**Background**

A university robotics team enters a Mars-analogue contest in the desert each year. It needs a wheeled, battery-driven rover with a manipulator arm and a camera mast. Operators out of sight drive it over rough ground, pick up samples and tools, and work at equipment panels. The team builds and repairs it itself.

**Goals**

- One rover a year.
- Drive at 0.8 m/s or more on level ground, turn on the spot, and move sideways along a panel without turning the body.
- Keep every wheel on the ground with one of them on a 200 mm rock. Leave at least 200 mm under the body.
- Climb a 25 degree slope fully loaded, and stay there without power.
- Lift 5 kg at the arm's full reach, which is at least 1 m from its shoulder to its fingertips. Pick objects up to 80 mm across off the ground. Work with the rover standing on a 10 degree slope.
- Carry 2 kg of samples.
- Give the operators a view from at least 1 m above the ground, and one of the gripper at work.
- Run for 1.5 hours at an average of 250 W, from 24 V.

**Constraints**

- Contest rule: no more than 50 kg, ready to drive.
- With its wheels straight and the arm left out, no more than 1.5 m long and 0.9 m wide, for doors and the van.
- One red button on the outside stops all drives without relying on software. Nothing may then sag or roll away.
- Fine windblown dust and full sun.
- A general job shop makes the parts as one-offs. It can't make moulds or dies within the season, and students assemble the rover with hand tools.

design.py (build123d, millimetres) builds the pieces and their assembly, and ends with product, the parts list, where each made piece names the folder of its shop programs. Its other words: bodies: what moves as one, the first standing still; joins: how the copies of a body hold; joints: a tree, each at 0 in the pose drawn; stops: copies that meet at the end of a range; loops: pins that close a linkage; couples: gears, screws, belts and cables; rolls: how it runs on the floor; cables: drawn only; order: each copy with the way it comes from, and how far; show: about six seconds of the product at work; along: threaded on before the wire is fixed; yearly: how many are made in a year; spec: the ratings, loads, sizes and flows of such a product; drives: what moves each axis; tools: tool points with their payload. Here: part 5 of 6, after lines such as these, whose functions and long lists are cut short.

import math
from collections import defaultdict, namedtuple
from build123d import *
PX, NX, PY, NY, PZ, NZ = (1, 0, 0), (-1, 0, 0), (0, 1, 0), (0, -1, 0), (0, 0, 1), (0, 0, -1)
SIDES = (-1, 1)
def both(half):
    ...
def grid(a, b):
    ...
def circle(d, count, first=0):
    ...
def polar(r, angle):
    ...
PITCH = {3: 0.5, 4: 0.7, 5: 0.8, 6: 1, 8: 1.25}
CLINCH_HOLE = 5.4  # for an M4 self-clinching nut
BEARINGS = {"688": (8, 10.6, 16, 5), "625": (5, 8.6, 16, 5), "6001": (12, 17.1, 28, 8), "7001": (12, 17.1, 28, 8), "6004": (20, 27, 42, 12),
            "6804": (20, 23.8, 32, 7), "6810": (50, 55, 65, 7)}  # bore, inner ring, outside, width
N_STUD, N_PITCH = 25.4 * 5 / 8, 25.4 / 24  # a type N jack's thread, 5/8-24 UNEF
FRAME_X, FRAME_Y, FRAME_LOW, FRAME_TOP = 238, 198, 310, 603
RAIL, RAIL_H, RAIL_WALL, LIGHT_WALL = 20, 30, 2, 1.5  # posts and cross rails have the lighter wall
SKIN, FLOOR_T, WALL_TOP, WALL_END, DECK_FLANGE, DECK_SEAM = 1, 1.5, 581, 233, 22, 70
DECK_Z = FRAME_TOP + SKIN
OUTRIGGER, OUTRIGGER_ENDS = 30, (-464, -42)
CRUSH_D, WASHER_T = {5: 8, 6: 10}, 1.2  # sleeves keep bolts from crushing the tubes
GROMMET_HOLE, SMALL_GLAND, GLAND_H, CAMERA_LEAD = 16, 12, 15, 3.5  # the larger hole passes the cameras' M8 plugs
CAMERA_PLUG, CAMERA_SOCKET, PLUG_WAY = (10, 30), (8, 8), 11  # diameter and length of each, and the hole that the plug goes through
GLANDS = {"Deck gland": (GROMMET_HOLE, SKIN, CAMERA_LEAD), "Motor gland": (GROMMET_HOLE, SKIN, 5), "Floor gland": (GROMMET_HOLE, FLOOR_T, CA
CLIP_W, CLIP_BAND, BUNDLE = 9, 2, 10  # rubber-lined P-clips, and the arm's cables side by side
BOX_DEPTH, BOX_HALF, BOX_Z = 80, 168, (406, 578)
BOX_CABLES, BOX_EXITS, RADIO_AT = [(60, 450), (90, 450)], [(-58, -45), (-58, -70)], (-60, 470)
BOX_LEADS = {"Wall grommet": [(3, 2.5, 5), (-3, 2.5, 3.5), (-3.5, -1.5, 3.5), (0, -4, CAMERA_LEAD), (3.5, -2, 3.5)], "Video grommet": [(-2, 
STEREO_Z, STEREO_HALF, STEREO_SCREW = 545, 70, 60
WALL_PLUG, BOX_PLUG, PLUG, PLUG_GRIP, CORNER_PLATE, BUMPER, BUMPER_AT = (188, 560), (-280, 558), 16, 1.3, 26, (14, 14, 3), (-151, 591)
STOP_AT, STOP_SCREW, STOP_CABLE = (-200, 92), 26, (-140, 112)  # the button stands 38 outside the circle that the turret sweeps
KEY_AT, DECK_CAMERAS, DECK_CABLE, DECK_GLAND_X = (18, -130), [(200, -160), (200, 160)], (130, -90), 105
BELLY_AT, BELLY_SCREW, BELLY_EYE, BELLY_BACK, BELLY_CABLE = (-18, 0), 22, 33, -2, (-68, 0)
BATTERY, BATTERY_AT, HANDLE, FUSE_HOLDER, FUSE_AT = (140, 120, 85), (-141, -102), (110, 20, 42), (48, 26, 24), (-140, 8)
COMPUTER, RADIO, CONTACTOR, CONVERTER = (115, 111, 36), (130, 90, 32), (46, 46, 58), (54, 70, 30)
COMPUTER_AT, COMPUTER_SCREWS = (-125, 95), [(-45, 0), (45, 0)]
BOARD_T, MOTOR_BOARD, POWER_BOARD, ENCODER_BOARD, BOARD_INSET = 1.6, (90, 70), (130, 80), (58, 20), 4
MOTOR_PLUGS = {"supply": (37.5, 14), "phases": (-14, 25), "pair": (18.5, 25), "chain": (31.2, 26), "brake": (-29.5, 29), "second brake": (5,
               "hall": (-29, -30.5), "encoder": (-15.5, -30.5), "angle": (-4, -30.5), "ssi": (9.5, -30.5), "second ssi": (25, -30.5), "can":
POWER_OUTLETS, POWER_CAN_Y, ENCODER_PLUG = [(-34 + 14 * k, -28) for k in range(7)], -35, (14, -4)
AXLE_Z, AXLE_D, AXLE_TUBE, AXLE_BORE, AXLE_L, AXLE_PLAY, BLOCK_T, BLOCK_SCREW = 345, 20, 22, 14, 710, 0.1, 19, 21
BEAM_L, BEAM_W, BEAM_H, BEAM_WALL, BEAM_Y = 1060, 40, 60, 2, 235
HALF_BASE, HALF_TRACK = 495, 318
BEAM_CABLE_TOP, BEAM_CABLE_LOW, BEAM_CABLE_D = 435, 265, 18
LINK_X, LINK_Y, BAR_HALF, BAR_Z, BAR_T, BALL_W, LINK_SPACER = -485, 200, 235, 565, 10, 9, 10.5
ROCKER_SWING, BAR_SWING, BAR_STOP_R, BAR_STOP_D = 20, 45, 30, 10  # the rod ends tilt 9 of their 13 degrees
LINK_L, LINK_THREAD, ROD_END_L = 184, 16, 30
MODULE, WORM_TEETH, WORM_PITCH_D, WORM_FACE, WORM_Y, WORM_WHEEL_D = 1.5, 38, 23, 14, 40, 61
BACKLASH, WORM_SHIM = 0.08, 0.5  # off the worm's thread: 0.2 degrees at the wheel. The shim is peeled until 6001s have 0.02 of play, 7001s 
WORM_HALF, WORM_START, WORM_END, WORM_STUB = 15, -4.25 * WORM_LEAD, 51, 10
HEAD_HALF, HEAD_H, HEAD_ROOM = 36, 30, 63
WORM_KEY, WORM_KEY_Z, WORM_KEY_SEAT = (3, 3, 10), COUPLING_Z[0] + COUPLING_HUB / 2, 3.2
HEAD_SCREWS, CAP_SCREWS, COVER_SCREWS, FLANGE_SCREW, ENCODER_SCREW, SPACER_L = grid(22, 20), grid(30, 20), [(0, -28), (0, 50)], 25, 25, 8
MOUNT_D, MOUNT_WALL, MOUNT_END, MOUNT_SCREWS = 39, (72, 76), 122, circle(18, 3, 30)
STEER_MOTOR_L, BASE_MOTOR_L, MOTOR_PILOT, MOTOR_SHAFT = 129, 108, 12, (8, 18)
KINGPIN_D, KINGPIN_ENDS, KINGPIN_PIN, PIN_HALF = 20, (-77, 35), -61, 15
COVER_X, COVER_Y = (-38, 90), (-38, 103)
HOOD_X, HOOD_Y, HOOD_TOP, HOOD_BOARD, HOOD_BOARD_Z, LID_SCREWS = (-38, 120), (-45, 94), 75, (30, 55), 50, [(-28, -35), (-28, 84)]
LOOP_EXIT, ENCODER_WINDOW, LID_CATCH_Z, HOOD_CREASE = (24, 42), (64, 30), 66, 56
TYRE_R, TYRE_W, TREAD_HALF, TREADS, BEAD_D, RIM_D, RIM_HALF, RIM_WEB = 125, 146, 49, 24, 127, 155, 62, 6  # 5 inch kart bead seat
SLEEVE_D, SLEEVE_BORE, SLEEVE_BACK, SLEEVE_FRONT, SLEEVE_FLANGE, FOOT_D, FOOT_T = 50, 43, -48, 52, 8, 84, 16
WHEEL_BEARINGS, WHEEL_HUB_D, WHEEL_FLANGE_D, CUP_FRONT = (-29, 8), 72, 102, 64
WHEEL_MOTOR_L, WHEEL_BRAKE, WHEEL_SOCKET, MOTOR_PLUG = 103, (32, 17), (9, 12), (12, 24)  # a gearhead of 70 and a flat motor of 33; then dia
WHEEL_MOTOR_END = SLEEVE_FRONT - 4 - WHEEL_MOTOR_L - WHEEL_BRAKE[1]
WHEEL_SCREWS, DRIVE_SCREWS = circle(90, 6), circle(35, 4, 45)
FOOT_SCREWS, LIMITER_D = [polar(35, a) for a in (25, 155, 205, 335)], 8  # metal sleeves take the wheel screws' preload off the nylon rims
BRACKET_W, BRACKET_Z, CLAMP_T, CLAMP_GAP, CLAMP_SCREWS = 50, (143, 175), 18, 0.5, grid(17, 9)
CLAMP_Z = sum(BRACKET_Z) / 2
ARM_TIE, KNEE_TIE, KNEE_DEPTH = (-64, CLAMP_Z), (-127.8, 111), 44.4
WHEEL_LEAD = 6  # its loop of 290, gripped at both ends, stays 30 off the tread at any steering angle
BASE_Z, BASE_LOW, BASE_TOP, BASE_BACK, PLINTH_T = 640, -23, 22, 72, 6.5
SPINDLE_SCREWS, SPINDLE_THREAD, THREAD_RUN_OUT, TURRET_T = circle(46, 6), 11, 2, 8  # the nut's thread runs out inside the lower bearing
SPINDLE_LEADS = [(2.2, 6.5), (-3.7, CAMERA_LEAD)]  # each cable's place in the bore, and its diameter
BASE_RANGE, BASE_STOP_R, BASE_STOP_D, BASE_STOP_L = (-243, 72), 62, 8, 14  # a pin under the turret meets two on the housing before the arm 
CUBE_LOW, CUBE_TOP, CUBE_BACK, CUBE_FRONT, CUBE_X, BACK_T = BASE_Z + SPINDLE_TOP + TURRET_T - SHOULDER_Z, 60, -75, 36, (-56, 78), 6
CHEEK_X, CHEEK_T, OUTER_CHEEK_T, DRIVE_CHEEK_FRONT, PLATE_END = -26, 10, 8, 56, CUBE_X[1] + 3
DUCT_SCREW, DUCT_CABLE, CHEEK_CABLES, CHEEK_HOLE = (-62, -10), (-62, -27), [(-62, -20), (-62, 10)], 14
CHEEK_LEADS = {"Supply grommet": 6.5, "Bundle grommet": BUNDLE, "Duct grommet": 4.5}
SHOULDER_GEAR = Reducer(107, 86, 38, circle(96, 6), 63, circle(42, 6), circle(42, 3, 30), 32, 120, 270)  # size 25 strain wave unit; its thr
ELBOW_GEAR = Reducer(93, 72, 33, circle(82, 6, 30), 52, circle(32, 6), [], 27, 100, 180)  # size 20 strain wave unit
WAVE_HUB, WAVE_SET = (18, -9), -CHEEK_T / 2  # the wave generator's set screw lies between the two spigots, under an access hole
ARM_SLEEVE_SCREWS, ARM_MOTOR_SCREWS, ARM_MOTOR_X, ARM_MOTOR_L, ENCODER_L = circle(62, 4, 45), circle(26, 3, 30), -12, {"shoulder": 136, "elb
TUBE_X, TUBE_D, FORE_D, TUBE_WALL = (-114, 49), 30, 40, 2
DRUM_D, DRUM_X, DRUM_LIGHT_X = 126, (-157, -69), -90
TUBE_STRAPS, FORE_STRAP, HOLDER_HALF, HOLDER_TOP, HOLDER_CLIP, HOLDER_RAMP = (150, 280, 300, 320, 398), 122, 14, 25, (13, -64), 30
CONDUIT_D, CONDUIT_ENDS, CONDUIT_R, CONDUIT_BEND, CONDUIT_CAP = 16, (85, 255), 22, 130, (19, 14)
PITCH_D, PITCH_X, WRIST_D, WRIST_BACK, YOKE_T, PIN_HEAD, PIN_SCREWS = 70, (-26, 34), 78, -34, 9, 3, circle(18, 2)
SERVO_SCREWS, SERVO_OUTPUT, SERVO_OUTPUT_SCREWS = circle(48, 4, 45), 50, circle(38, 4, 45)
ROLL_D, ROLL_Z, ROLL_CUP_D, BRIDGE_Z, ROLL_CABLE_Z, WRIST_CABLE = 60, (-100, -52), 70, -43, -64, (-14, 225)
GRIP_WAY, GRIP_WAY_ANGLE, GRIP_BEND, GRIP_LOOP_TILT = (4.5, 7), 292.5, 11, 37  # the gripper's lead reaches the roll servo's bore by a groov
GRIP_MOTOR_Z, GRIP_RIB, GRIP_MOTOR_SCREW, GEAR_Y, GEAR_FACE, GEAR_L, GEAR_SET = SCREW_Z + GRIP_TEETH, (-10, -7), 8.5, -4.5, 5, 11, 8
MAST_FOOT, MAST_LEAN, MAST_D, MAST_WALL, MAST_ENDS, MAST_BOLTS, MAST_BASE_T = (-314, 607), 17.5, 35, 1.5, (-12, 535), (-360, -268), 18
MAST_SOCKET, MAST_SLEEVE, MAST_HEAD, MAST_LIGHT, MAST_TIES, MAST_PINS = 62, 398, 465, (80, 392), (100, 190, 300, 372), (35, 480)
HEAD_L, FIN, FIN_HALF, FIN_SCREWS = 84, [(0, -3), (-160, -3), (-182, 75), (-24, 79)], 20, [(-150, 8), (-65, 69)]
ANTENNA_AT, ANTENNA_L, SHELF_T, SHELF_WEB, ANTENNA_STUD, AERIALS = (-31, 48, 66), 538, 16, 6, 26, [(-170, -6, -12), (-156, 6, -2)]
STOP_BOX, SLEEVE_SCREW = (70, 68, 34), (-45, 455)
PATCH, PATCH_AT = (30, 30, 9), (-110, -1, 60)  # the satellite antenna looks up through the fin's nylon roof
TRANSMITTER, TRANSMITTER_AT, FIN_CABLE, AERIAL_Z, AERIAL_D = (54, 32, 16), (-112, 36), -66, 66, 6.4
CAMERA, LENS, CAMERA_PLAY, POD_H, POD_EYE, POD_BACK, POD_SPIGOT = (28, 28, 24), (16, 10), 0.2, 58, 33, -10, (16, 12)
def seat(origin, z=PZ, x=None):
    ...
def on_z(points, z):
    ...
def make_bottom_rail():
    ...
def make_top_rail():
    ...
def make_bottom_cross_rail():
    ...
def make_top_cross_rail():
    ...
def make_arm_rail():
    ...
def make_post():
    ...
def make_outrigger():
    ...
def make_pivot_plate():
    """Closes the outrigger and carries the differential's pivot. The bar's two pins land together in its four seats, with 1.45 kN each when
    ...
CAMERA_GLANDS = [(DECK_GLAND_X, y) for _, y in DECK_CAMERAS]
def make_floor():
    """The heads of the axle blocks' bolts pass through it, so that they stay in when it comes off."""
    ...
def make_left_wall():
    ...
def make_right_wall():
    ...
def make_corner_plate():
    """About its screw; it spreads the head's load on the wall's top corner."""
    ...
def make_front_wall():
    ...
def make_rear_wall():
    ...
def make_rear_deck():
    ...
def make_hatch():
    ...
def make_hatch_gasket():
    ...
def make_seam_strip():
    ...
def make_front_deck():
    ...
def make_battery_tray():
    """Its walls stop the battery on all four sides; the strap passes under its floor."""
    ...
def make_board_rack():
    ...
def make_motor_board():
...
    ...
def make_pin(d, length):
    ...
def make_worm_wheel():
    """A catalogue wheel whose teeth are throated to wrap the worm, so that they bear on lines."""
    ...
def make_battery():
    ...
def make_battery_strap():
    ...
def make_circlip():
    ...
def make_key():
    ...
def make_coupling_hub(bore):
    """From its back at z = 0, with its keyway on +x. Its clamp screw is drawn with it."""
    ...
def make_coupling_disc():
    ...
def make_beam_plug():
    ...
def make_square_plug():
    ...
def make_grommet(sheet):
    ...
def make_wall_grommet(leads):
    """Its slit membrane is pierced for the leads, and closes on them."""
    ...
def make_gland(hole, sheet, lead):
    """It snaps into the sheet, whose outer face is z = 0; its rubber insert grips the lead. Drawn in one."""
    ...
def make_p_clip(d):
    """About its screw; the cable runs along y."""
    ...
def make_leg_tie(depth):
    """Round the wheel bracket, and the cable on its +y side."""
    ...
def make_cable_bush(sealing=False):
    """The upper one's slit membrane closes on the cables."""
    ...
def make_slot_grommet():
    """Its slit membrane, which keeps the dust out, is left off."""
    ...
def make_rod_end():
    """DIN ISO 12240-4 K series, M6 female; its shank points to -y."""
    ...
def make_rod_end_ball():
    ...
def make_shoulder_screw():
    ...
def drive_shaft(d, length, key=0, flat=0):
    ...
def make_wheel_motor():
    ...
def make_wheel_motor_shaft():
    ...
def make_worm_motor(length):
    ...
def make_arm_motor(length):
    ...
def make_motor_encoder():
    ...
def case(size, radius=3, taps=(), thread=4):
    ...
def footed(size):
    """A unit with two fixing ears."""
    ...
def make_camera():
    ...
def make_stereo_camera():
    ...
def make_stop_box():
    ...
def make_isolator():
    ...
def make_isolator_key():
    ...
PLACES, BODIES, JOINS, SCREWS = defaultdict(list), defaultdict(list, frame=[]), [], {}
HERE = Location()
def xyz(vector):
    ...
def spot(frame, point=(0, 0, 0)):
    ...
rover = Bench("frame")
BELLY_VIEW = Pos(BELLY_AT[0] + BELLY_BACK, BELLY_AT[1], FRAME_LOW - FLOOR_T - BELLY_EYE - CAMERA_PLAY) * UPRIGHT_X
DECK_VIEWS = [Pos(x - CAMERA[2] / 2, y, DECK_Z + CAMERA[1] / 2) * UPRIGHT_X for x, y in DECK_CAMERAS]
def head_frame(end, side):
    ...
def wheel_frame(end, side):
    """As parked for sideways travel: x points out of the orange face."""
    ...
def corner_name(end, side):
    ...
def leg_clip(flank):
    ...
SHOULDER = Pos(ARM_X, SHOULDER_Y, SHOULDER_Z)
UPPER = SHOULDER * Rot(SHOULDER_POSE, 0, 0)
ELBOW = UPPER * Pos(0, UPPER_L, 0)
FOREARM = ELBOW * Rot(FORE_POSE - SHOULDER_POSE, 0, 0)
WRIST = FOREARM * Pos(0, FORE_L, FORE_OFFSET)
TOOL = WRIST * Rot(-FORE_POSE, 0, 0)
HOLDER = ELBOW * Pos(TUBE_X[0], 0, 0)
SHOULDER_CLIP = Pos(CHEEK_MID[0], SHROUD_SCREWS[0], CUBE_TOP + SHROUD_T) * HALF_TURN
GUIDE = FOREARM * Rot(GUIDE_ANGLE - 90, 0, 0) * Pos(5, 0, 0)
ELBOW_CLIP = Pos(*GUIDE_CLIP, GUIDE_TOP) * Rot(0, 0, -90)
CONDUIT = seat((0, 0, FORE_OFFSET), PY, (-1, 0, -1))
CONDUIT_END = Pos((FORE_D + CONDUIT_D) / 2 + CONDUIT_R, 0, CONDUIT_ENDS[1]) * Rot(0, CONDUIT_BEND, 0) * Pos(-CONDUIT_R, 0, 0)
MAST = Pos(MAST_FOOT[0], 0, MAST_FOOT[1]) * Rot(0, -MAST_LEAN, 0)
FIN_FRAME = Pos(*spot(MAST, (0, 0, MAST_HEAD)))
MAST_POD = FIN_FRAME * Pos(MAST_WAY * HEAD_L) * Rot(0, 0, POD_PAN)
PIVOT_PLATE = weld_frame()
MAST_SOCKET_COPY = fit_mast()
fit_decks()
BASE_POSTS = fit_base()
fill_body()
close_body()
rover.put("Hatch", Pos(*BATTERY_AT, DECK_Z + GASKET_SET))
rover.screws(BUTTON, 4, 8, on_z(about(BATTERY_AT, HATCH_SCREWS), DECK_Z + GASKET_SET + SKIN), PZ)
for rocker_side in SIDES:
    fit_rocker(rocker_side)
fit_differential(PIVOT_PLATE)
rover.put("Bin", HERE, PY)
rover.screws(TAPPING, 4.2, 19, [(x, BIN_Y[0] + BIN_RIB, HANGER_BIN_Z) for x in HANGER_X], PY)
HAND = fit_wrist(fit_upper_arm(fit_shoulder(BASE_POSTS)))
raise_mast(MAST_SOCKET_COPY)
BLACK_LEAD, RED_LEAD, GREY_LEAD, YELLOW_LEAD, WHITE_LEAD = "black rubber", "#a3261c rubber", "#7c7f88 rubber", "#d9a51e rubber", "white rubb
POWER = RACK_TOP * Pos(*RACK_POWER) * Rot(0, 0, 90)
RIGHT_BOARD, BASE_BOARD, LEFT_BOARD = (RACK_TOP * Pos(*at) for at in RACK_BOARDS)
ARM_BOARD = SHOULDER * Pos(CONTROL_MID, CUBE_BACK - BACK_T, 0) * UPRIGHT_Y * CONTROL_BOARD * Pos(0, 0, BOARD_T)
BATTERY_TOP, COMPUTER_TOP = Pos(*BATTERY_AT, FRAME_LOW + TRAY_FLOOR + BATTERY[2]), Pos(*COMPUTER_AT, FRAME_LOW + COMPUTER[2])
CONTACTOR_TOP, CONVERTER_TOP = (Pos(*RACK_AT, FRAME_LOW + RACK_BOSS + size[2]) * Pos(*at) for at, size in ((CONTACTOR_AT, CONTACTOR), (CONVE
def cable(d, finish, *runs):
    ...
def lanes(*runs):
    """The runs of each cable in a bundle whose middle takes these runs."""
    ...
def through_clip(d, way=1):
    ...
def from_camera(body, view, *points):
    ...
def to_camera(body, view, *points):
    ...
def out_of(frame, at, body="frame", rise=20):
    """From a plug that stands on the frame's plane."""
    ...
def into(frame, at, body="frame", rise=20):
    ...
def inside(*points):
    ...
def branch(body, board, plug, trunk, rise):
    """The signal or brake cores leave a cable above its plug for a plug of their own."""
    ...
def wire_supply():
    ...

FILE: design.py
def wire_corner(end, side):
    corner, hand, toward, head = corner_name(end, side), "left" if side > 0 else "right", end * side, head_frame(end, side)
    rocker, out = f"{hand} rocker", (0, side, 0)

    def on_head(*points):
        """x runs from the kingpin toward the rocker's pivot."""
        return rocker, head, [(toward * x, y, z, *[(toward * way[0], *way[1:]) for way in ways]) for x, y, z, *ways in points]

    def past_pivot(dx, dz):
        """The cable swings with the beam; its slack lies in the body."""
        x, z = end * (PIVOT_HOLES[0][0] + dx), AXLE_Z + PIVOT_HOLES[0][1] + dz
        return (inside((x + end * 6, side * (FRAME_Y - 75), z + 52)),
                (rocker, HERE, [(x, side * (FRAME_Y - 10), z, out), (x, side * (BEAM_Y - 16), z, out), (x + end * 24, side * (BEAM_Y + 6 - dx), z, (end, 0, 0))]))

    hole, low, middle = HALF_BASE - BEAM_CABLE_TOP, HALF_BASE - BEAM_CABLE_LOW, HALF_TRACK - BEAM_Y
    steering = on_head((low, middle, -HEAD_H, NZ), (low + 6, (middle + WORM_Y) / 2, -HEAD_H - 21, NY), (low + 3, WORM_Y, -HEAD_H + 4, PZ), (MOUNT_WALL[1] + STEER_MOTOR_L, WORM_Y, 0, NX))
    encoder = rocker, head, [(ENCODER_PLUG[0] - 2, 37, HEAD_H + 5), (ENCODER_PLUG[0] + 5, 22, HEAD_H + 5, NY), (ENCODER_PLUG[0], -ENCODER_PLUG[1], HEAD_H + 6.5, NY)]
    if end > 0:
        board = LEFT_BOARD if side > 0 else RIGHT_BOARD
        cable(5, BLACK_LEAD, out_of(board, MOTOR_PLUGS["pair"], rise=45), inside((110, side * 95, 425)), *past_pivot(-2, -3), on_head((low + 30, middle, -3, NX)), steering)
        cable(3, GREY_LEAD, out_of(board, MOTOR_PLUGS["angle"], rise=45), inside((110, side * 85, 415)), *past_pivot(3.3, -2.6),
              on_head((hole + 50, middle - 4, -2, NX), (hole, middle - 5, HEAD_H - 1, (-1, -0.3, 1)), (34, 46, HEAD_H + 6)), encoder)
        wheel = [out_of(board, MOTOR_PLUGS["phases"], rise=55), inside((100, side * 100, 435)), *past_pivot(0, 3),
                 on_head((hole + 50, middle + 2, 3, NX), (hole, middle + 1, HEAD_H - 1, (-1, -0.2, 0.9)), (26, 66, HEAD_H + 11), (4, 32, HEAD_H + 10), (-24, *LOOP_EXIT, NX))]
    else:
        board, edge = head * Pos(toward * HOOD_BOARD[0], HOOD_BOARD[1], HOOD_BOARD_Z + BOARD_T), HOOD_BOARD[0] + MOTOR_BOARD[0] / 2 + 14
        cable(6, BLACK_LEAD, out_of(POWER, POWER_OUTLETS[3 + 3 * side], rise=50), inside((20, side * 60, 430)), *past_pivot(0, 0),
              on_head((hole + 45, middle + 4, -6, NX), (hole, middle + 3, HEAD_H - 4, (-0.1, -0.3, 1)), (hole + 9, 68, HEAD_H + 12), (edge, 60, HOOD_BOARD_Z + 6, PZ), (edge - 22, 62, HOOD_TOP + 14, NX)),
              into(board, MOTOR_PLUGS["supply"], rocker, 14))
        cable(5, BLACK_LEAD, out_of(board, MOTOR_PLUGS["pair"], rocker, 14), on_head((edge - 25, 50, HOOD_TOP + 12, PX), (edge, 46, HOOD_BOARD_Z + 6, NZ), (hole + 2, 62, HEAD_H + 13),
                                                                                   (hole - 2, middle - 3, HEAD_H - 4, (0.1, 0.3, -1)), (hole + 45, middle - 3, -12, PX), (low - 24, middle, -8, PX)), steering)
        cable(3, GREY_LEAD, out_of(board, MOTOR_PLUGS["angle"], rocker, 10), on_head((edge - 25, 34, HOOD_TOP + 2, PX), (edge - 3, 36, HOOD_BOARD_Z + 3, NZ), (45, 38, HEAD_H + 8, NX)), encoder)
        branch(rocker, board, "can", "supply", 14)
        wheel = [out_of(board, MOTOR_PLUGS["phases"], rocker, 12), on_head((-2, 84, HOOD_TOP + 14), (-26, 72, HOOD_TOP + 5), (-22, 31, HOOD_BOARD_Z - 2))]
    for plug, trunk in (("hall", "phases"), ("brake", "phases"), ("encoder", "pair")):
        branch("frame" if end > 0 else rocker, board, plug, trunk, 20 if end > 0 else 14)
    flank, plug, fork, frame = -toward, WHEEL_MOTOR_END - 2 - MOTOR_PLUG[1], f"{corner} fork", wheel_frame(end, side)
    y = flank * (BRACKET_W + WHEEL_LEAD) / 2
    loop = on_head((COVER_X[0], *LOOP_EXIT, NX), (COVER_X[0] - GLAND_H, *LOOP_EXIT, NX), (-113, 25, 29), (-139, 27, -13, NZ))
    cable(WHEEL_LEAD, BLACK_LEAD, *wheel, loop, (fork, frame, [(97, y, CLAMP_Z - 2), (45, y, CLAMP_Z + 1)]), (fork, frame * leg_clip(flank), through_clip(WHEEL_LEAD, -flank)),
          (fork, frame, [(ARM_TIE[0], y, ARM_TIE[1], NX), (KNEE_TIE[0], y, KNEE_TIE[1], NZ), (KNEE_TIE[0] - 2, y, 50), (plug - 24, y / 2, 12), (plug, 0, 0, PX)]))


def wire_arm():
    def up_the_spindle(dx):
        return inside((dx, 0, FRAME_TOP - 70, PZ), (dx, 0, BASE_Z + SPINDLE_END, PZ)), ("turret", SHOULDER, [(BASE_AXIS[0] + dx, BASE_AXIS[1], CUBE_LOW + 2, PZ)])

    # The bundle is gripped at both ends of its two loops: 250 long at the shoulder, where it needs 230 at the most, and 210 at the elbow, where it needs 155.
    (y, z), on_tube = CHEEK_CABLES[1], TUBE_D / 2 + BUNDLE / 2
    lane = lanes(("turret", SHOULDER, [(CHEEK_FACE + 4, y, z, NX), (CHEEK_X - 2, y, z, NX), (-47, y - 1, z + 22, PZ)]),
                 ("turret", SHOULDER * SHOULDER_CLIP, through_clip(BUNDLE, -1)),
                 ("turret", SHOULDER, [(-32, 7, 64), (-32, 42, 42)]),
                 ("upper arm", UPPER, [(-43, 69, -13), (-78, 87, -12), (-101, 111, 15), (TUBE_X[0], TUBE_STRAPS[0], on_tube, PY)]),
                 ("upper arm", UPPER, [(TUBE_X[0], TUBE_STRAPS[-1] - 4, on_tube, PY)]),
                 ("upper arm", HOLDER * RAMP_CLIP, through_clip(BUNDLE, -1)),
                 ("upper arm", ELBOW, [(-120, -6, 77), (-96, 13, 89)]),
                 ("forearm", ELBOW, [(-62, 2, 85)]),
                 ("forearm", GUIDE * ELBOW_CLIP, through_clip(BUNDLE)))
    cable(SPINDLE_LEADS[0][1], BLACK_LEAD, out_of(POWER, POWER_OUTLETS[3], rise=60), *up_the_spindle(SPINDLE_LEADS[0][0]),
          ("turret", SHOULDER, [(CHEEK_X - 2, *CHEEK_CABLES[0], PX), (CHEEK_FACE + 4, *CHEEK_CABLES[0], PX), (24, -56, -17, PX)]), into(ARM_BOARD, MOTOR_PLUGS["supply"], "turret", 18))
    for plug, trunk in (("can", "supply"), ("ssi", "phases"), ("brake", "phases"), ("second brake", "pair")):
        branch("turret", ARM_BOARD, plug, trunk, 13)
    motor_end = ARM_MOTOR_X + ARM_MOTOR_L["shoulder"] - 10
    cable(4.5, BLACK_LEAD, out_of(ARM_BOARD, MOTOR_PLUGS["phases"], "turret", 20),
          ("turret", SHOULDER, [(22, -62, -31, PX), (CUBE_X[1] - 12, *DUCT_CABLE, PX), (CUBE_X[1], *DUCT_CABLE, PX), (CUBE_X[1] + 13, -48, -29, PY), (motor_end - 8, -16, -58), (motor_end, 0, -19, PZ)]))
    elbow, motor_end = Pos(*spot(ELBOW)), ARM_MOTOR_X + ARM_MOTOR_L["elbow"]
    cable(4.5, RED_LEAD, out_of(ARM_BOARD, MOTOR_PLUGS["pair"], "turret", 22), ("turret", SHOULDER, [(14, -57, 0)]), *lane["motor"],
          ("forearm", elbow, [(20, -42, 66), (22, -14, 104), (44, 6, 128), (74, 10, 96), (motor_end - 6, 0, 19, NZ)]))
    cable(3, RED_LEAD, out_of(ARM_BOARD, MOTOR_PLUGS["second ssi"], "turret", 20), ("turret", SHOULDER, [(16, -64, 18)]), *lane["encoder"],
          ("forearm", elbow, [(24, -40, 58), (50, -6, 86), (88, 4, 64), (motor_end + ENCODER_L / 2, 0, 13, NZ)]))
    x, turns = (FORE_D + CONDUIT_D) / 2, (0, CONDUIT_BEND / 2, CONDUIT_BEND)
    bend = [(x + CONDUIT_R - c * CONDUIT_R, 0, CONDUIT_ENDS[1] + s * CONDUIT_R, (s, 0, c)) for angle in turns for c, s in [polar(1, angle)]]
    mouth = [polar(r, WRIST_CABLE[1]) for r in (PITCH_D / 2, WRIST_D / 2 + 8)]
    cable(4.5, GREY_LEAD, out_of(ARM_BOARD, MOTOR_PLUGS["chain"], "turret", 22), ("turret", SHOULDER, [(20, -56, 0)]), *lane["wrist"],
          ("forearm", FOREARM, [(18, -70, -8, PZ), (-4, -72, 24), (-26, -62, 48), (-38, -30, 72), (-36, 36, 64)]), ("forearm", FOREARM * CONDUIT, [(x, 0, CONDUIT_ENDS[0] - 6, PZ), *bend]),
          ("forearm", FOREARM * CONDUIT * CONDUIT_END, [(0, 0, CONDUIT_CAP[1], PZ)]), ("forearm", FOREARM * CONDUIT, [(98, 0, 264), (104, 0, 297)]),
          ("forearm", WRIST, [(-36, -50, -58), (WRIST_CABLE[0] - 2.5, *mouth[1], (0, 1, 1)), (WRIST_CABLE[0] - 2.5, *mouth[0], (0, 1, 1))]))
    cable(4, BLACK_LEAD, ("forearm", WRIST, [(WRIST_CABLE[0] + 2.5, *point, (0, -1, -1)) for point in mouth]),
          ("yoke", TOOL, [(-25, -78, 0), (-62, -105, -70), (-30, -85, -92), (0, -ROLL_CUP_D / 2 - 8, ROLL_CABLE_Z, PY), (0, -ROLL_D / 2, ROLL_CABLE_Z, PY)]))
    cable(2, BLACK_LEAD, ("yoke", TOOL, [(3.5, -ROLL_D / 2, ROLL_CABLE_Z, NY), (6, -ROLL_CUP_D / 2 - 7, ROLL_CABLE_Z - 10, NZ), (8, -ROLL_CUP_D / 2 - 1.5, ROLL_Z[0] + 11, NZ)]))
    groove, arc = TOOL * Pos(0, 0, ROLL_Z[1] + GRIP_WAY[1] - 2) * Rot(0, 0, GRIP_WAY_ANGLE), circle(2, 12)[:7]
    cable(3.5, BLACK_LEAD, ("yoke", TOOL, [(-2.6, -d / 2, ROLL_CABLE_Z + 2.7, NY) for d in (ROLL_D, ROLL_CUP_D)]),
          ("yoke", groove * Rot(GRIP_LOOP_TILT, 0, 0), [(ROLL_CUP_D / 2 + 4 + s * GRIP_BEND, -(1 + c) * GRIP_BEND, 0, (c, s, 0)) for c, s in arc]),
          ("yoke", groove, [((1 - s) * GRIP_BEND, 0, (c - 1) * GRIP_BEND, (-c, 0, -s)) for c, s in arc[:4]]),
          ("gripper", TOOL, [(0, 0, ROLL_Z[0] - 6, NZ), (0, -17, -123, NY), (0, -34, GRIP_MOTOR_Z + 12.5, NZ)]))
    cable(2, BLACK_LEAD, out_of(ARM_BOARD, MOTOR_PLUGS["chain"], "turret", 18), ("turret", SHOULDER, [(22, -54, -8)]), *lane["light"][:4],
          ("upper arm", UPPER, [(-108, 170, 30, PZ), (-105, 148, 41, NY), (-92, 100, 40), (-78, 66, 39), (DRUM_LIGHT_X + 3.5, *polar(DRUM_D / 2 + 1.5, 32), NX)]))
    cable(CAMERA_LEAD, BLACK_LEAD, out_of(COMPUTER_TOP, (45, -25)), *up_the_spindle(SPINDLE_LEADS[1][0]), ("turret", SHOULDER, [(-58, -64, -5), (-52, -66, 38)]), *lane["camera"][1:6],
          ("upper arm", ELBOW, [(-128, -28, 76)]), to_camera("upper arm", HOLDER * POD_SEAT * ARM_POD_VIEW, (-42, 8, -44), (-18, 2, -56)))
    motor_end = MOUNT_WALL[1] + BASE_MOTOR_L
    branch("frame", BASE_BOARD, "ssi", "pair", 20)
    cable(5, BLACK_LEAD, out_of(BASE_BOARD, MOTOR_PLUGS["pair"], rise=60), inside((*DECK_CABLE, FRAME_TOP - 50, PZ), (*DECK_CABLE, DECK_Z + GLAND_H, PZ), (motor_end - 20, -88, BASE_Z + 3, PX),
                                                                              (motor_end + 28, -62, BASE_Z, PY), (motor_end, -WORM_Y, BASE_Z, NX)))


def wire_cameras():
    for k, ((x, y), view) in enumerate(zip(CAMERA_GLANDS, DECK_VIEWS)):
        cable(CAMERA_LEAD, BLACK_LEAD, from_camera("frame", view), inside((x + 15, y, DECK_Z + GLAND_H + 15, NX), (x, y, DECK_Z + GLAND_H, NZ), (x, y, DECK_Z - 20, NZ), (40, y / 2 + 30, 510)),
              into(COMPUTER_TOP, (45, 20 * k - 10), rise=50))
    cable(CAMERA_LEAD, BLACK_LEAD, inside((FRAME_X + SKIN + 25, 0, STEREO_Z, NX), (FRAME_X - 15, 0, STEREO_Z, NX), (60, 70, 490)), into(COMPUTER_TOP, (45, 0), rise=50))
    cable(CAMERA_LEAD, BLACK_LEAD, from_camera("frame", BELLY_VIEW), inside((*BELLY_CABLE, FRAME_LOW - FLOOR_T - GLAND_H, PZ), (*BELLY_CABLE, FRAME_LOW + 40, PZ), (-80, 30, 396, PY)), into(COMPUTER_TOP, (30, -35)))

def wire_mast():
    wall = -FRAME_X - SKIN

    def into_the_box(dy, dz, hole=0):
        y, z = BOX_CABLES[hole][0] + dy, BOX_CABLES[hole][1] + dz
        return inside((wall + 25, y, z, NX), (wall - 8, y, z, NX))

    def out_of_the_box(dx, dy, hole=0):
        x, y = wall + BOX_EXITS[hole][0] + dx, BOX_EXITS[hole][1] + dy
        return inside((x, y, BOX_Z[1] - 35, PZ), (x, y, BOX_Z[1] + 6, PZ))

    def up_the_mast(angle, tie=-1):
        r, top = MAST_D / 2 + 2, MAST_TIES[tie]
        return "frame", MAST, [(*polar(36, angle), MAST_SOCKET + 2), (*polar(r, angle), MAST_TIES[0] - 2, PZ), (*polar(r, angle), top + 6, PZ), (*polar(36, angle), top + 34)]

    def into_the_fin(dx, dy):
        return "frame", FIN_FRAME, [(FIN_CABLE + dx, dy, -8, PZ), (FIN_CABLE + dx, dy, 10, PZ)]

    def at_the_transmitter(dz):
        return "frame", FIN_FRAME, [(TRANSMITTER_AT[0] + TRANSMITTER[0] / 2, FIN_HALF - TRANSMITTER[2] / 2, TRANSMITTER_AT[1] + dz, NX)]

    across, round_the_foot = inside((wall - 52, 20, 470)), inside((wall - 40, -25, DECK_Z + 8), (wall - 42, 22, DECK_Z + 30))
    radio = seat((wall, RADIO_AT[0] + RADIO[0] / 2, RADIO_AT[1]), PY, NX)
    cable(5, GREY_LEAD, out_of(COMPUTER_TOP, (-45, -20)), into_the_box(3, 2.5), into(radio, (22, 20), rise=22))
    cable(3.5, BLACK_LEAD, out_of(CONVERTER_TOP, (0, 28), rise=40), into_the_box(-3, 2.5), into(radio, (18, -30), rise=16))
    cable(3.5, BLACK_LEAD, out_of(CONVERTER_TOP, (12, 28), rise=40), into_the_box(-3.5, -1.5), across, out_of_the_box(-3, -2), up_the_mast(215),
          ("frame", FIN_FRAME, [(-58, -8, -42)]), into_the_fin(0, 3), at_the_transmitter(8))
    beside = inside((wall - 60, 30, 455), (wall - 62, -50, 480))
    cable(3, WHITE_LEAD, out_of(COMPUTER_TOP, (-45, 20)), into_the_box(-2, 0, 1), beside, out_of_the_box(-2, 0, 1), up_the_mast(230, 1),
          ("frame", FIN_FRAME, [(-56, -14, -160), (-74, -6, -70)]), into_the_fin(-3, -1), at_the_transmitter(-4))
    cable(2.8, BLACK_LEAD, out_of(COMPUTER_TOP, (-45, 40)), into_the_box(2, 0, 1), beside, out_of_the_box(2, 0, 1), up_the_mast(243),
          ("frame", FIN_FRAME, [(-50, -16, -40)]), into_the_fin(2, -3), ("frame", FIN_FRAME * Pos(*PATCH_AT), [(PATCH[0] / 2 + 20, -2, -12), (PATCH[0] / 2, 0, PATCH[2] / 2, NX)]))
    cable(CAMERA_LEAD, BLACK_LEAD, out_of(COMPUTER_TOP, (-45, 0)), into_the_box(0, -4), across, out_of_the_box(2, 3), round_the_foot, up_the_mast(135),
          ("frame", FIN_FRAME, [(-46, 32, -4), (-72, 48, 70)]), to_camera("frame", MAST_POD * POD_VIEW, (0, 12, -54)))
    cable(3.5, BLACK_LEAD, ("frame", radio, [(16, 35, 0, PZ)]), inside((wall - 40, 28, 500), (wall - 60, -15, 508)), out_of_the_box(3, -2), round_the_foot, up_the_mast(105),
          ("frame", FIN_FRAME * Pos(*ANTENNA_AT), [(0, 0, -50, PZ), (0, 0, -ANTENNA_STUD, PZ)]))
    cable(3.5, RED_LEAD, out_of(BASE_BOARD, MOTOR_PLUGS["phases"], rise=70), into_the_box(3.5, -2), across, out_of_the_box(-2, 3),
          ("frame", MAST, [(*polar(38, 285), MAST_SOCKET), (*polar(MAST_D / 2 + 4, 300), MAST_LIGHT[0] + 10)]))
    for way in SIDES:
        cable(2, RED_LEAD, ("frame", MAST, [(*polar(MAST_D / 2 + rise, 300 + way * angle), MAST_LIGHT[0] + 4) for rise, angle in ((3, 16), (2.5, 45), (2.5, 75), (3, 104))]))
    for x, y, _ in AERIALS:
        cable(2, BLACK_LEAD, ("frame", FIN_FRAME, [(TRANSMITTER_AT[0] - TRANSMITTER[0] / 2, FIN_HALF - TRANSMITTER[2] / 2, TRANSMITTER_AT[1], NX), (x, y, AERIAL_Z, PZ)]))


wire_supply()
for corner_end, corner_side in grid(1, 1):
    wire_corner(corner_end, corner_side)
wire_arm()
wire_cameras()
wire_mast()

# ---------------------------------------------------------------- Pieces

ALUMINIUM, SHEET, NYLON, STAINLESS = "aluminium 6061-T6", "aluminium 5052-H32", "PA12", "stainless steel 303"
BRIGHT, ANODISED, BLACK, WHITE, DYED, GREY = "aluminium", "black anodised", "black paint", "white paint", "black plastic", "#8b8b93 plastic"
MADE = {
    (ALUMINIUM, BRIGHT): ["Bottom rail", "Top rail", "Bottom cross rail", "Top cross rail", "Arm rail", "Post", "Axle block", "Differential bar", "Steering housing", "Worm cap",
                          "Kingpin clamp", "Plug block", "Base housing", "Spindle sleeve", "Turret plate", "Drive cheek", "Outer cheek", "Back plate", "Elbow lug", "Upper tube", "Forearm tube",
                          "Wrist pin", "Pivot hub", "Axle collar", "Axle spacer", "Link spacer", "Guide tube"],
    (ALUMINIUM, ANODISED): ["Beam", "Kingpin cap", "Motor sleeve", "Wheel hub", "Plinth", "Arm sleeve", "Shoulder lug", "Idler lug", "Elbow housing", "End plate"],
    (ALUMINIUM, BLACK): ["Outrigger", "Pivot plate", "Wheel bracket", "Bracket side"],
    (ALUMINIUM, "#14452a paint"): ["Mast tube"],
    (SHEET, BRIGHT): ["Floor", "Seam strip", "Shoulder shroud"],
    (SHEET, WHITE): ["Left wall", "Right wall", "Front wall", "Rear wall", "Rear deck", "Front deck", "Hatch", "Corner plate"],
    (SHEET, BLACK): ["Fin lid"],
    (STAINLESS, "stainless steel"): ["Link rod"],
    ("aluminium 7075-T6", BRIGHT): ["Spindle", "Axle"],
    ("aluminium 7075-T6", "#8d8f8c anodised"): ["Kingpin"],
    ("aluminium 7075-T6", ANODISED): ["Drive cup"],
    ("alloy steel 42CrMo4", "steel"): ["Worm"],
    ("brass C360", "brass"): ["Motor gear", "Screw gear"],
    ("rubber NR", "black rubber"): ["Finger pad"],
    ("foam", "black rubber"): ["Hatch gasket", "Controller gasket"],
    ("FR4", "green"): ["Motor board", "Power board", "Encoder board"],
    (NYLON, DYED): ["Board rack", "Battery tray", "Belly pod", "Plug cover", "Cable duct", "Shoulder drum", "Elbow cover", "Elbow shroud", "Mast pod", "Arm pod", "Wrist housing", "Wrist yoke",
                    "Gripper housing", "Gripper frame", "Finger", "Mast collar", "Mast head"],
    (NYLON, "#3a393b plastic"): ["Stereo hood", "Left cover", "Right cover", "Hood lid", "Controller cover", "Cheek guard", "Hub cap"],
    (NYLON, GREY): ["Radio box", "Left hood", "Right hood", "Mast sleeve", "Bin hanger"],
    (NYLON, "#aab4c2 plastic"): ["Camera holder", "Carriage"],
    (NYLON, "#4c5866 plastic"): ["Cable guide"],
    (NYLON, "white plastic"): ["Bin"],
    (NYLON, "#b5d334 plastic"): ["Mast foot"],
}
PIECES = {name: {"folder": name.lower().replace(" ", "_"), "material": material, "finish": finish} for (material, finish), names in MADE.items() for name in names}
PIECES["Outer rim"] = {"folder": "rim", "material": NYLON, "finish": "#f4661e plastic"}
PIECES["Steering mount"] = {"folder": "motor_mount", "material": ALUMINIUM, "finish": BRIGHT}
PIECES["Base mount"] = {"folder": "motor_mount", "material": ALUMINIUM, "finish": ANODISED}
PIECES["Inner rim"] = {"folder": "rim", "material": NYLON, "finish": DYED}
PIECES.update({name: {"bought": size} for name, size in SCREWS.items()})
PIECES.update({name: {"bought": size} for name, size in {
    "Lock nut M5": "ISO7040 M5", "Lock nut M6": "ISO7040 M6", "Jam nut M6": "ISO4035 M6", "Clinch nut M4": "CLINCH M4", "Magnet": "MAGNET 6x3",
    **{f"Dowel {size}": f"ISO2338 {size}" for size in ("5x16", "5x30", "5x40", "5x50", "8x14")}}.items()})
PIECES.update({f"Bearing {number} {ring}": {"bought": f"BEARING {number}-2RS"} for number in BEARINGS for ring in ("inner", "outer")})


def bought(name, finish, material, **parts):
    """One bought unit: its parts with their grams, or grams and further words."""
    for part, words in parts.items():
        grams, more = words if isinstance(words, tuple) else (words, {})
        PIECES[part.replace("_", " ")] = {"bought": name, "finish": finish, "material": material, "grams": grams, **more}


def threads(points, way, d, depth, male=False, pitch=None):
    return [{"male": male, "d": d, "pitch": pitch or PITCH[d], "from": xyz(point), "to": xyz(Vector(point) + Vector(way) * depth)} for point in points]


def tapped(*args, **words):
    return {"threads": threads(*args, **words)}


STEEL, GREEN = {"finish": "steel"}, "#5dff8a plastic"
bought("thin-section ball bearing 6810-2RS C3, 50 x 65 x 7", "steel", "steel", Bearing_6810_inner=22, Bearing_6810_outer=30)
bought("sealed angular-contact ball bearing 7001-2RS, 12 x 28 x 8", "steel", "steel", Bearing_7001_inner=8, Bearing_7001_outer=14)
bought("throated bronze worm wheel CuSn12Ni, module 1.5, 38 teeth, for one right-hand start at 40 centres, bored 20 with two keyways", "bronze", "phosphor bronze", Worm_wheel=224)
bought("hardened dowel pin ISO 8734, 10 x 20", "steel", "hardened steel", Dowel_10x20=12)
bought("hardened dowel pin ISO 8734, 6 x 20", "steel", "hardened steel", Dowel_6x20=4.4)
bought("aluminium spacer 5.3 x 8 x 12", BRIGHT, "aluminium", Rim_sleeve=0.9)
bought("clamp hub of an Oldham coupling 20 x 28, 3 N m, 6 at peak, bored 10 with keyway", BRIGHT, "aluminium", Worm_hub=6.5)
bought("clamp hub of an Oldham coupling 20 x 28, 3 N m, 6 at peak, bored 8 with keyway", BRIGHT, "aluminium", Motor_hub=7)
bought("PEEK disc of an Oldham coupling 20 x 28, 3 N m, 6 at peak", "#b9a888 plastic", "PEEK", Coupling_disc=2)
bought("laminated shim ring 23 x 28 x 0.5, peels by 0.025", "stainless steel", "stainless steel", Worm_shim=0.8)
bought("parallel key DIN 6885 A, 3 x 3 x 10", "steel", "steel", Worm_key=0.7)
bought("snap ring SB 65", "blackened steel", "spring steel", Snap_ring=(5, {"flexible": True}))
bought("sealed M8 plug of a camera lead, straight, 4 poles", DYED, "TPU", Camera_plug=(3, tapped([(0, 0, 0)], PZ, CAMERA_SOCKET[0], CAMERA_SOCKET[1] - 2, pitch=1)))
bought("sealed motor plug 12 mm, 3 power and 8 signal poles", DYED, "TPU", Motor_plug=5)
bought("geared brushless motor 42 mm, 24 V 90 W, 66:1, with Hall sensors, thermistor, power-off brake and socket", DYED, "steel", Wheel_motor=(670, tapped(on_z(DRIVE_SCREWS, 0), NZ, 4, 8)),
       Wheel_motor_shaft=(30, STEEL | tapped([(0, 0, CUP_FRONT + 9 - SLEEVE_FRONT)], NZ, 4, 10)))
for kind, rating, screws, grams, shaft_grams in (("Steering", "60 W, 14:1, with encoder", MOUNT_SCREWS, 450, 11), ("Base", "50 W, 33:1, with battery-less multi-turn absolute encoder", MOUNT_SCREWS, 420, 11),
                                                 ("Shoulder", "90 W, 16:1, with power-off brake and battery-less multi-turn absolute encoder", ARM_MOTOR_SCREWS, 540, 13), ("Elbow", "60 W, 16:1, with power-off brake and battery-less multi-turn absolute encoder", ARM_MOTOR_SCREWS, 430, 13)):
    bought(f"geared DC motor 36 mm, 24 V {rating}", DYED, "steel", **{f"{kind} motor": (grams, tapped(on_z(screws, 0), NZ, 3, 8)), f"{kind} motor shaft": (shaft_grams, STEEL)})
for kind in ("Shoulder", "Elbow"):
    bought(PIECES[f"{kind} motor"]["bought"], BRIGHT, "aluminium", **{f"{kind} encoder": 14})
bought("ribbed cable bush 12 x 14", DYED, "TPE", Cable_bush=1)
bought("ribbed cable bush 12 x 14 with slit membrane", DYED, "TPE", Sealing_bush=1)
bought("corrugated conduit 16", "#7c7f88 plastic", "PA6", Conduit=12)
bought("end sleeve for conduit 16", DYED, "PA6", Conduit_cap=2)
bought("geared brushless motor 25 mm, 24 V 15 W, 300 rpm, with its own CAN driver", "steel", "steel", Gripper_motor=(85, tapped([(x, 0, 0) for x in both(GRIP_MOTOR_SCREW)], NZ, 3, 5)), Gripper_motor_shaft=3)
for joint_name, gear, size, grams in (("Shoulder", SHOULDER_GEAR, 25, (620, 390, 90)), ("Elbow", ELBOW_GEAR, 20, (360, 225, 55))):
    output_threads = threads(on_z(gear.output_screws, gear.height), NZ, 6, 12) + threads([(0, 0, gear.height + 3)], NZ, 5, 11)
    hub_thread = tapped([(*polar(WAVE_HUB[0] / 2, gear.set_angle), WAVE_SET)], (*polar(-1, gear.set_angle), 0), 4, 5)
    bought(f"strain wave reducer size {size}, {gear.ratio}:1, with crossed-roller bearing and seal", "#77797c paint", "steel",
           **{f"{joint_name} reducer": grams[0], f"{joint_name} reducer output": (grams[1], {"threads": output_threads}), f"{joint_name} wave generator": (grams[2], hub_thread)})
for joint_name, rating, length, grams in (("Pitch", "70 mm, 24 V 40 W, 18 N m, with brake", PITCH_X[1] - PITCH_X[0], (470, 90)), ("Roll", "60 mm, 24 V 20 W, 5 N m", ROLL_Z[1] - ROLL_Z[0], (240, 60))):
    bought(f"hollow strain wave servo actuator {rating}, CAN driver and absolute encoder", DYED, "aluminium",
           **{f"{joint_name} servo": (grams[0], tapped(on_z(SERVO_SCREWS, 0), PZ, 4, 9)), f"{joint_name} servo output": (grams[1], tapped(on_z(SERVO_OUTPUT_SCREWS, length), NZ, 4, 9))})
bought("right- and left-hand lead screw Tr8 x 1.5 with two nuts", "stainless steel", "stainless steel", Lead_screw=63, Lead_nut=(11, {"finish": "brass", "material": "bronze"}))
bought("ground stainless shaft 6 h6 x 172", "stainless steel", "stainless steel", Guide_rod=38)
bought("polymer plain bush 6 x 8 x 6", "#55585c plastic", "PA66", Jaw_bush=0.2)
bought("kart rain tyre 10 x 6.0-5, stiff walled", "#2f2d2d rubber", "rubber", Tyre=980)  # bonded to the rims, it carries its 130 N without air
bought("rod end M6 female, DIN ISO 12240-4", "blackened steel", "steel", Rod_end=(22, tapped([(0, -ROD_END_L, 0)], PY, 6, 14)), Rod_end_ball=(5, STEEL))
bought("shoulder screw ISO 7379 10 x 12, M8", "blackened steel", "steel", Shoulder_screw=(22, tapped([(0, 0, -12)], NZ, 8, 13, True)))
bought("flanged bronze bush 10 x 14 x 12", "bronze", "bronze", Flanged_bush=9)
bought("bearing lock nut KM4, M20 x 1", "steel", "steel", Bearing_nut=(19, tapped([(0, 0, 0)], NZ, 20, 6, pitch=1)))
bought("parallel key DIN 6885-3 B, 6 x 4 x 20", "steel", "steel", Key=3.8)
bought("circlip DIN 471, 50 x 2", "blackened steel", "spring steel", Circlip=(9, {"flexible": True}))
bought("shaft seal 20 x 30 x 5", "black rubber", "rubber NBR", Kingpin_seal=3)
bought("shaft seal 55 x 65 x 5", "black rubber", "rubber NBR", Wheel_seal=7)
bought("nylon spacer 3.2 x 6 x 8", "white plastic", "PA6", Board_spacer=0.2)
bought("grommet strip with slit membrane for 1 sheet, 120 long", "black rubber", "rubber EPDM", Slot_grommet=2)
bought("cable grommet 16 for 1 sheet", "black rubber", "rubber EPDM", Grommet=1)
for part, leads in BOX_LEADS.items():
    bought(f"slit membrane grommet 16 for 1 sheet, pierced for {' + '.join(str(d) for *_, d in leads)}", "black rubber", "rubber EPDM", **{part: 1.1})
bought("cable grommet 16 for 2 sheet", "black rubber", "rubber EPDM", Beam_grommet=1)
for part, lead in CHEEK_LEADS.items():
    bought(f"membrane grommet 14 for a thick wall, pierced for {lead}", "black rubber", "rubber EPDM", **{part: 1.3})
for part, (hole, sheet, lead) in GLANDS.items():
    bought(f"split snap-in cable gland {hole} for {sheet} sheet, sealing on {lead}, IP 65", "#c4c6c8 plastic", "PA6", **{part: 2 if hole == SMALL_GLAND else 4})
for d, grams in ((WHEEL_LEAD, 1.5), (BUNDLE, 2)):
    bought(f"rubber-lined aluminium P-clip {d}", "black rubber", "aluminium", **{f"P-clip {d}": grams})
bought("cable tie 5 x 220", DYED, "PA6", Arm_tie=(1, {"flexible": True}))
bought("cable tie 5 x 250", DYED, "PA6", Knee_tie=(1.2, {"flexible": True}))
bought("aluminium spacer 5.3 x 8 x 28", BRIGHT, "aluminium", Mast_bolt_sleeve=2)
bought("aluminium spacer 6.4 x 10 x 28", BRIGHT, "aluminium", Plinth_bolt_sleeve=3.5)
bought("aluminium spacer 6.4 x 10 x 18", BRIGHT, "aluminium", Axle_bolt_sleeve=2.3)
bought("large washer ISO 7093 M5", "zinc steel", "steel", Large_washer=1.5)
bought("ribbed tube plug 20", DYED, "LDPE", Axle_plug=1)
bought("hook-and-loop battery strap with buckle 25 x 550", DYED, "fabric", Battery_strap=14)
bought("self-adhesive rubber bumper 14 x 14 x 3", "black rubber", "rubber EPDM", Bumper=0.7)
bought("ribbed blanking plug 4.5", DYED, "LDPE", Access_plug=0.1)
bought("covered holder with MIDI fuse 32 V 60 A", DYED, "PA6", Fuse_holder=35)
bought("ribbed tube plug 60 x 40", DYED, "LDPE", Beam_plug=9)
bought("ribbed tube plug 40", DYED, "LDPE", Tube_plug=7)
bought("snap-in blanking plug 16 with square head", DYED, "LDPE", Square_plug=2)
bought("hook-and-loop cable strap 18 x 150", DYED, "fabric", Tube_strap=2)
bought("hook-and-loop cable strap 18 x 200", DYED, "fabric", Forearm_strap=3)
bought("cable tie 5 x 200", DYED, "PA6", Cable_tie=(1, {"flexible": True}))
bought("lithium-ion battery pack 24 V 20 Ah, 60 A, with protection board, thermistor, plug and carrying handle", "#27408b plastic", "ABS", Battery=2300)  # 42 cells of 18650, 29.4 V when charged
bought("fanless computer 12 V 25 W with CAN, video output, satellite and inertial units", "#55585c paint", "aluminium", Computer=(480, tapped(on_z(COMPUTER_SCREWS, 0), PZ, 4, 8)))
bought("data radio 2.4 GHz, 12 V 8 W", "#55585c paint", "aluminium", Radio=(260, tapped(on_z(COMPUTER_SCREWS, 0), PZ, 4, 8)))
bought("sealed contactor 100 A, coil 24 V 2 W", DYED, "PBT", Contactor=190)
bought("DC converter 24 V to 12 V, 10 A", BRIGHT, "aluminium", Converter=210)
bought("emergency stop switch in its box, latching, 24 V 6 A", "#e8b21c plastic", "PC", Stop_box=(110, tapped([(0, y, 0) for y in both(STOP_SCREW)], PZ, 4, 8)), Stop_button=(20, {"finish": "#a3160f plastic"}))
bought("battery isolator switch 24 V 100 A with key", DYED, "PA6", Isolator=(70, tapped([(0, 0, -SKIN)], PZ, 22, 9.5, True, 1.5)), Isolator_nut=(4, tapped([(0, 0, 0)], PZ, 22, 5, pitch=1.5)), Isolator_key=(7, {"finish": "#f03a1c plastic"}))
bought("USB camera 5 V 1 W, 110 degree lens, sealed, with M8 socket", DYED, "aluminium",
       Camera=(32, {"threads": threads([(0, -CAMERA[1] / 2, CAMERA[2] / 2)], PY, 4, 8) + threads([(0, 0, 0)], NZ, *CAMERA_SOCKET, True, 1)}))
bought("USB stereo camera 5 V 3 W", "#6d6f6a paint", "aluminium", Stereo_camera=(72, tapped([(x, 0, 0) for x in both(22.5)], PZ, 3, 6)))
bought("video transmitter 5.8 GHz, 12 V 4 W", BRIGHT, "aluminium", Video_transmitter=35)
bought("active satellite patch antenna 30 x 30, 3 V", "#c9b58c plastic", "ceramic", Satellite_antenna=18)
bought("cloverleaf aerial 5.8 GHz", DYED, "ABS", Aerial=12)
bought("glass-fibre rod antenna 2.4 GHz, 50 ohm, type N bulkhead jack with its nut", "white plastic", "glass fibre", Antenna=(210, tapped([(0, 0, 0)], NZ, N_STUD, ANTENNA_STUD, True, N_PITCH)),
       Antenna_cap=(6, {"finish": DYED}), Antenna_nut=(3, STEEL | {"material": "brass"} | tapped([(0, 0, 0)], PZ, N_STUD, 3, pitch=N_PITCH)))
bought("green LED strip 24 V 3 W, 350 long", GREEN, "PVC", Shoulder_light=8)
bought("green LED strip 24 V 2 W, 220 long", GREEN, "PVC", Wrist_light=5)
bought("green LED strip 24 V 3 W, 312 long", GREEN, "PVC", Mast_light=14)
PIECES["Spindle"]["threads"] = threads([(0, 0, SPINDLE_END)], PZ, KINGPIN_D, SPINDLE_THREAD, True, 1)
PIECES["Link rod"]["threads"] = threads([(0, 0, 0)], PZ, 6, LINK_THREAD, True) + threads([(0, 0, LINK_L)], NZ, 6, LINK_THREAD, True)


def copies(name, piece):
    return [place * piece for place in PLACES[name]]


if __name__ == "__main__":
    assembly = Compound(children=[
        *copies("Bottom rail", make_bottom_rail()),  # Bottom rail
        *copies("Bottom cross rail", make_bottom_cross_rail()),  # Bottom cross rail
        *copies("Post", make_post()),  # Post
        *copies("Top rail", make_top_rail()),  # Top rail
        *copies("Top cross rail", make_top_cross_rail()),  # Top cross rail
        *copies("Arm rail", make_arm_rail()),  # Arm rail
        *copies("Outrigger", make_outrigger()),  # Outrigger
        *copies("Pivot plate", make_pivot_plate()),  # Pivot plate
        *copies("Axle bolt sleeve", make_ring(6.4, CRUSH_D[6], RAIL - RAIL_WALL)),  # Axle bolt sleeve
        *copies("Plinth bolt sleeve", make_ring(6.4, CRUSH_D[6], RAIL_H - RAIL_WALL)),  # Plinth bolt sleeve
        *copies("Mast foot", make_mast_foot()),  # Mast foot
        *copies("Large washer", make_ring(5.3, 15, WASHER_T)),  # Large washer
        *copies("Mast bolt sleeve", make_ring(5.3, CRUSH_D[5], OUTRIGGER - RAIL_WALL)),  # Mast bolt sleeve
        *copies("Lock nut M5", make_nut(5, 8, 6.2)),  # Lock nut M5
        *copies("Rear deck", make_rear_deck()),  # Rear deck
        *copies("Clinch nut M4", turned((-0.9, CLINCH_HOLE, 0, 7.9, 2), (-0.9, 4, 2), 0)),  # Clinch nut M4
        *copies("Seam strip", make_seam_strip()),  # Seam strip
        *copies("Hatch gasket", make_hatch_gasket()),  # Hatch gasket
        *copies("Bumper", case(BUMPER, 2)),  # Bumper
        *copies("Stop box", make_stop_box()),  # Stop box
        *copies("Stop button", turned((STOP_BOX[2] - 12, 22, 42, 30, 60), edge=2)),  # Stop button
        *copies("Isolator", make_isolator()),  # Isolator
        *copies("Isolator nut", make_nut(22, 27, 5)),  # Isolator nut
        *copies("Isolator key", make_isolator_key()),  # Isolator key
        *copies("Front deck", make_front_deck()),  # Front deck
        *copies("Grommet", make_grommet(SKIN)),  # Grommet
        *copies("Wall grommet", make_wall_grommet(BOX_LEADS["Wall grommet"])),  # Wall grommet
        *copies("Video grommet", make_wall_grommet(BOX_LEADS["Video grommet"])),  # Video grommet
        *copies("Deck gland", make_gland(*GLANDS["Deck gland"])),  # Deck gland
        *copies("Motor gland", make_gland(*GLANDS["Motor gland"])),  # Motor gland
        *copies("Floor gland", make_gland(*GLANDS["Floor gland"])),  # Floor gland
        *copies("Wheel gland", make_gland(*GLANDS["Wheel gland"])),  # Wheel gland
        *copies("Camera", make_camera()),  # Camera
        *copies("Camera plug", turned((0, *CAMERA_PLUG), (0, CAMERA_SOCKET[0], CAMERA_SOCKET[1] - 2, 0, CAMERA_PLUG[1]))),  # Camera plug
        *copies("Base housing", make_base_housing()),  # Base housing
        *copies("Dowel 8x14", make_pin(BASE_STOP_D, BASE_STOP_L)),  # Dowel 8x14
        *copies("Bearing 6005 inner", make_inner_ring("6005")),  # Bearing 6005 inner
        *copies("Bearing 6005 outer", make_outer_ring("6005")),  # Bearing 6005 outer
        *copies("Spindle", make_spindle()),  # Spindle
        *copies("Key", make_key()),  # Key
        *copies("Cable bush", make_cable_bush()),  # Cable bush
        *copies("Sealing bush", make_cable_bush(True)),  # Sealing bush
        *copies("Worm wheel", make_worm_wheel()),  # Worm wheel
        *copies("Spindle sleeve", make_spindle_sleeve()),  # Spindle sleeve
        *copies("Plinth", make_plinth()),  # Plinth
        *copies("Bearing 6004 inner", make_inner_ring("6004")),  # Bearing 6004 inner
        *copies("Bearing 6004 outer", make_outer_ring("6004")),  # Bearing 6004 outer
        *copies("Bearing nut", turned((-6, 32, -1, 26, 0), (-6, 20, 0), 0.3)),  # Bearing nut
        *copies("Worm", make_worm()),  # Worm
        *copies("Bearing 6001 inner", make_inner_ring("6001")),  # Bearing 6001 inner
        *copies("Bearing 6001 outer", make_outer_ring("6001")),  # Bearing 6001 outer
        *copies("Bearing 7001 inner", make_inner_ring("7001")),  # Bearing 7001 inner
        *copies("Bearing 7001 outer", make_outer_ring("7001")),  # Bearing 7001 outer
        *copies("Worm cap", make_worm_cap()),  # Worm cap
        *copies("Worm shim", make_ring(23, 27.9, WORM_SHIM)),  # Worm shim
        *copies("Worm key", key_shape(WORM_KEY, WORM_KEY_SEAT, WORM_KEY_Z)),  # Worm key
        *copies("Worm hub", make_coupling_hub(WORM_STUB)),  # Worm hub
        *copies("Coupling disc", make_coupling_disc()),  # Coupling disc
        *copies("Motor hub", make_coupling_hub(MOTOR_SHAFT[0])),  # Motor hub
        *copies("Lock nut M6", make_nut(6, 10, 7)),  # Lock nut M6
        *copies("Base mount", make_motor_mount()),  # Base mount
        *copies("Base motor", make_worm_motor(BASE_MOTOR_L)),  # Base motor
        *copies("Base motor shaft", drive_shaft(*MOTOR_SHAFT, key=3)),  # Base motor shaft
        *copies("Floor", make_floor()),  # Floor
        *copies("Battery tray", make_battery_tray()),  # Battery tray
        *copies("Battery", make_battery()),  # Battery
        *copies("Battery strap", make_battery_strap()),  # Battery strap
        *copies("Fuse holder", footed(FUSE_HOLDER)),  # Fuse holder
        *copies("Computer", case(COMPUTER, 10, COMPUTER_SCREWS)),  # Computer
        *copies("Board rack", make_board_rack()),  # Board rack
        *copies("Motor board", make_motor_board()),  # Motor board
        *copies("Power board", make_power_board()),  # Power board
        *copies("Contactor", footed(CONTACTOR)),  # Contactor
        *copies("Converter", footed(CONVERTER)),  # Converter
        *copies("Belly pod", make_belly_pod()),  # Belly pod
        *copies("Axle block", make_axle_block()),  # Axle block
        *copies("Axle", make_axle()),  # Axle
        *copies("Rear wall", make_rear_wall()),  # Rear wall
        *copies("Radio", case(RADIO, 5, COMPUTER_SCREWS)),  # Radio
        *copies("Radio box", make_radio_box()),  # Radio box
        *copies("Beam grommet", make_grommet(BEAM_WALL)),  # Beam grommet
        *copies("Square plug", make_square_plug()),  # Square plug
        *copies("Front wall", make_front_wall()),  # Front wall
        *copies("Stereo hood", make_stereo_hood()),  # Stereo hood
        *copies("Stereo camera", make_stereo_camera()),  # Stereo camera
        *copies("Right wall", make_right_wall()),  # Right wall
        *copies("Left wall", make_left_wall()),  # Left wall
        *copies("Slot grommet", make_slot_grommet()),  # Slot grommet
        *copies("Corner plate", make_corner_plate()),  # Corner plate
        *copies("Bin hanger", make_bin_hanger()),  # Bin hanger
        *copies("Hatch", make_hatch()),  # Hatch
        *copies("Axle collar", make_axle_collar()),  # Axle collar
        *copies("Axle spacer", make_axle_spacer()),  # Axle spacer
        *copies("Beam", make_beam()),  # Beam
        *copies("Pivot hub", make_pivot_hub()),  # Pivot hub
        *copies("Bearing 6804 inner", make_inner_ring("6804")),  # Bearing 6804 inner
        *copies("Bearing 6804 outer", make_outer_ring("6804")),  # Bearing 6804 outer
        *copies("Steering housing", make_steering_housing()),  # Steering housing
        *copies("Kingpin", make_kingpin()),  # Kingpin
        *copies("Magnet", make_pin(6, 3)),  # Magnet
        *copies("Kingpin cap", make_kingpin_cap()),  # Kingpin cap
        *copies("Kingpin seal", make_ring(20, 30, 5)),  # Kingpin seal
        *copies("Steering mount", make_motor_mount()),  # Steering mount
        *copies("Steering motor", make_worm_motor(STEER_MOTOR_L)),  # Steering motor
        *copies("Steering motor shaft", drive_shaft(*MOTOR_SHAFT, key=3)),  # Steering motor shaft
        *copies("Board spacer", make_ring(3.2, 6, SPACER_L)),  # Board spacer
        *copies("Encoder board", make_encoder_board()),  # Encoder board
        *copies("Dowel 5x30", make_pin(5, 2 * PIN_HALF)),  # Dowel 5x30
        *copies("Dowel 5x40", make_pin(5, 40)),  # Dowel 5x40
        *copies("Right hood", make_right_hood()),  # Right hood
        *copies("Hood lid", make_hood_lid()),  # Hood lid
        *copies("Right cover", make_right_cover()),  # Right cover
        *copies("Axle plug", turned((-10, AXLE_BORE + 0.1, 0, AXLE_D, 2), (-10, AXLE_BORE - 3, 0, 0, 2))),  # Axle plug
        *copies("Wheel bracket", make_wheel_bracket()),  # Wheel bracket
        *copies("Bracket side", make_bracket_side()),  # Bracket side
        *copies("Motor sleeve", make_motor_sleeve()),  # Motor sleeve
        *copies("Wheel motor", make_wheel_motor()),  # Wheel motor
        *copies("Wheel motor shaft", make_wheel_motor_shaft()),  # Wheel motor shaft
        *copies("Wheel hub", make_wheel_hub()),  # Wheel hub
        *copies("Bearing 6810 inner", make_thin_ring(True)),  # Bearing 6810 inner
        *copies("Bearing 6810 outer", make_thin_ring(False)),  # Bearing 6810 outer
        *copies("Wheel seal", make_ring(55, 65, 5)),  # Wheel seal
        *copies("Circlip", make_circlip()),  # Circlip
        *copies("Plug block", make_plug_block()),  # Plug block
        *copies("Motor plug", turned((0, *MOTOR_PLUG), (0, WHEEL_SOCKET[0] - 0.25, WHEEL_SOCKET[1] - 2, 0, MOTOR_PLUG[1]))),  # Motor plug
        *copies("Kingpin clamp", make_kingpin_clamp()),  # Kingpin clamp
        *copies("P-clip 6", make_p_clip(WHEEL_LEAD)),  # P-clip 6
        *copies("Arm tie", make_leg_tie(BRACKET_Z[1] - BRACKET_Z[0])),  # Arm tie
        *copies("Knee tie", make_leg_tie(KNEE_DEPTH)),  # Knee tie
        *copies("Tyre", make_tyre()),  # Tyre
        *copies("Inner rim", make_rim()),  # Inner rim
        *copies("Outer rim", make_rim()),  # Outer rim
        *copies("Rim sleeve", make_ring(5.3, LIMITER_D, 2 * RIM_WEB)),  # Rim sleeve
        *copies("Drive cup", make_drive_cup()),  # Drive cup
        *copies("Hub cap", make_hub_cap()),  # Hub cap
        *copies("Left hood", make_left_hood()),  # Left hood
        *copies("Left cover", make_left_cover()),  # Left cover
        *copies("Differential bar", make_differential_bar()),  # Differential bar
        *copies("Dowel 10x20", make_pin(BAR_STOP_D, 20)),  # Dowel 10x20
        *copies("Flanged bush", turned((0.2, 14, BAR_T, 20, BAR_T + 1.8), (0.2, 10.05, BAR_T + 1.8), 0.2)),  # Flanged bush
        *copies("Shoulder screw", make_shoulder_screw()),  # Shoulder screw

        *copies("Link spacer", make_link_spacer()),  # Link spacer
        *copies("Link rod", make_link_rod()),  # Link rod
        *copies("Jam nut M6", make_nut(6, 10, 3)),  # Jam nut M6
        *copies("Rod end", make_rod_end()),  # Rod end
        *copies("Rod end ball", make_rod_end_ball()),  # Rod end ball
        *copies("Beam plug", make_beam_plug()),  # Beam plug
        *copies("Bin", make_bin()),  # Bin
        *copies("Turret plate", make_turret_plate()),  # Turret plate
        *copies("Drive cheek", make_drive_cheek()),  # Drive cheek
        *copies("Arm sleeve", make_arm_sleeve()),  # Arm sleeve
        *copies("Shoulder motor", make_arm_motor(ARM_MOTOR_L["shoulder"])),  # Shoulder motor
        *copies("Shoulder motor shaft", drive_shaft(8, 22, key=2)),  # Shoulder motor shaft
        *copies("Shoulder encoder", make_motor_encoder()),  # Shoulder encoder
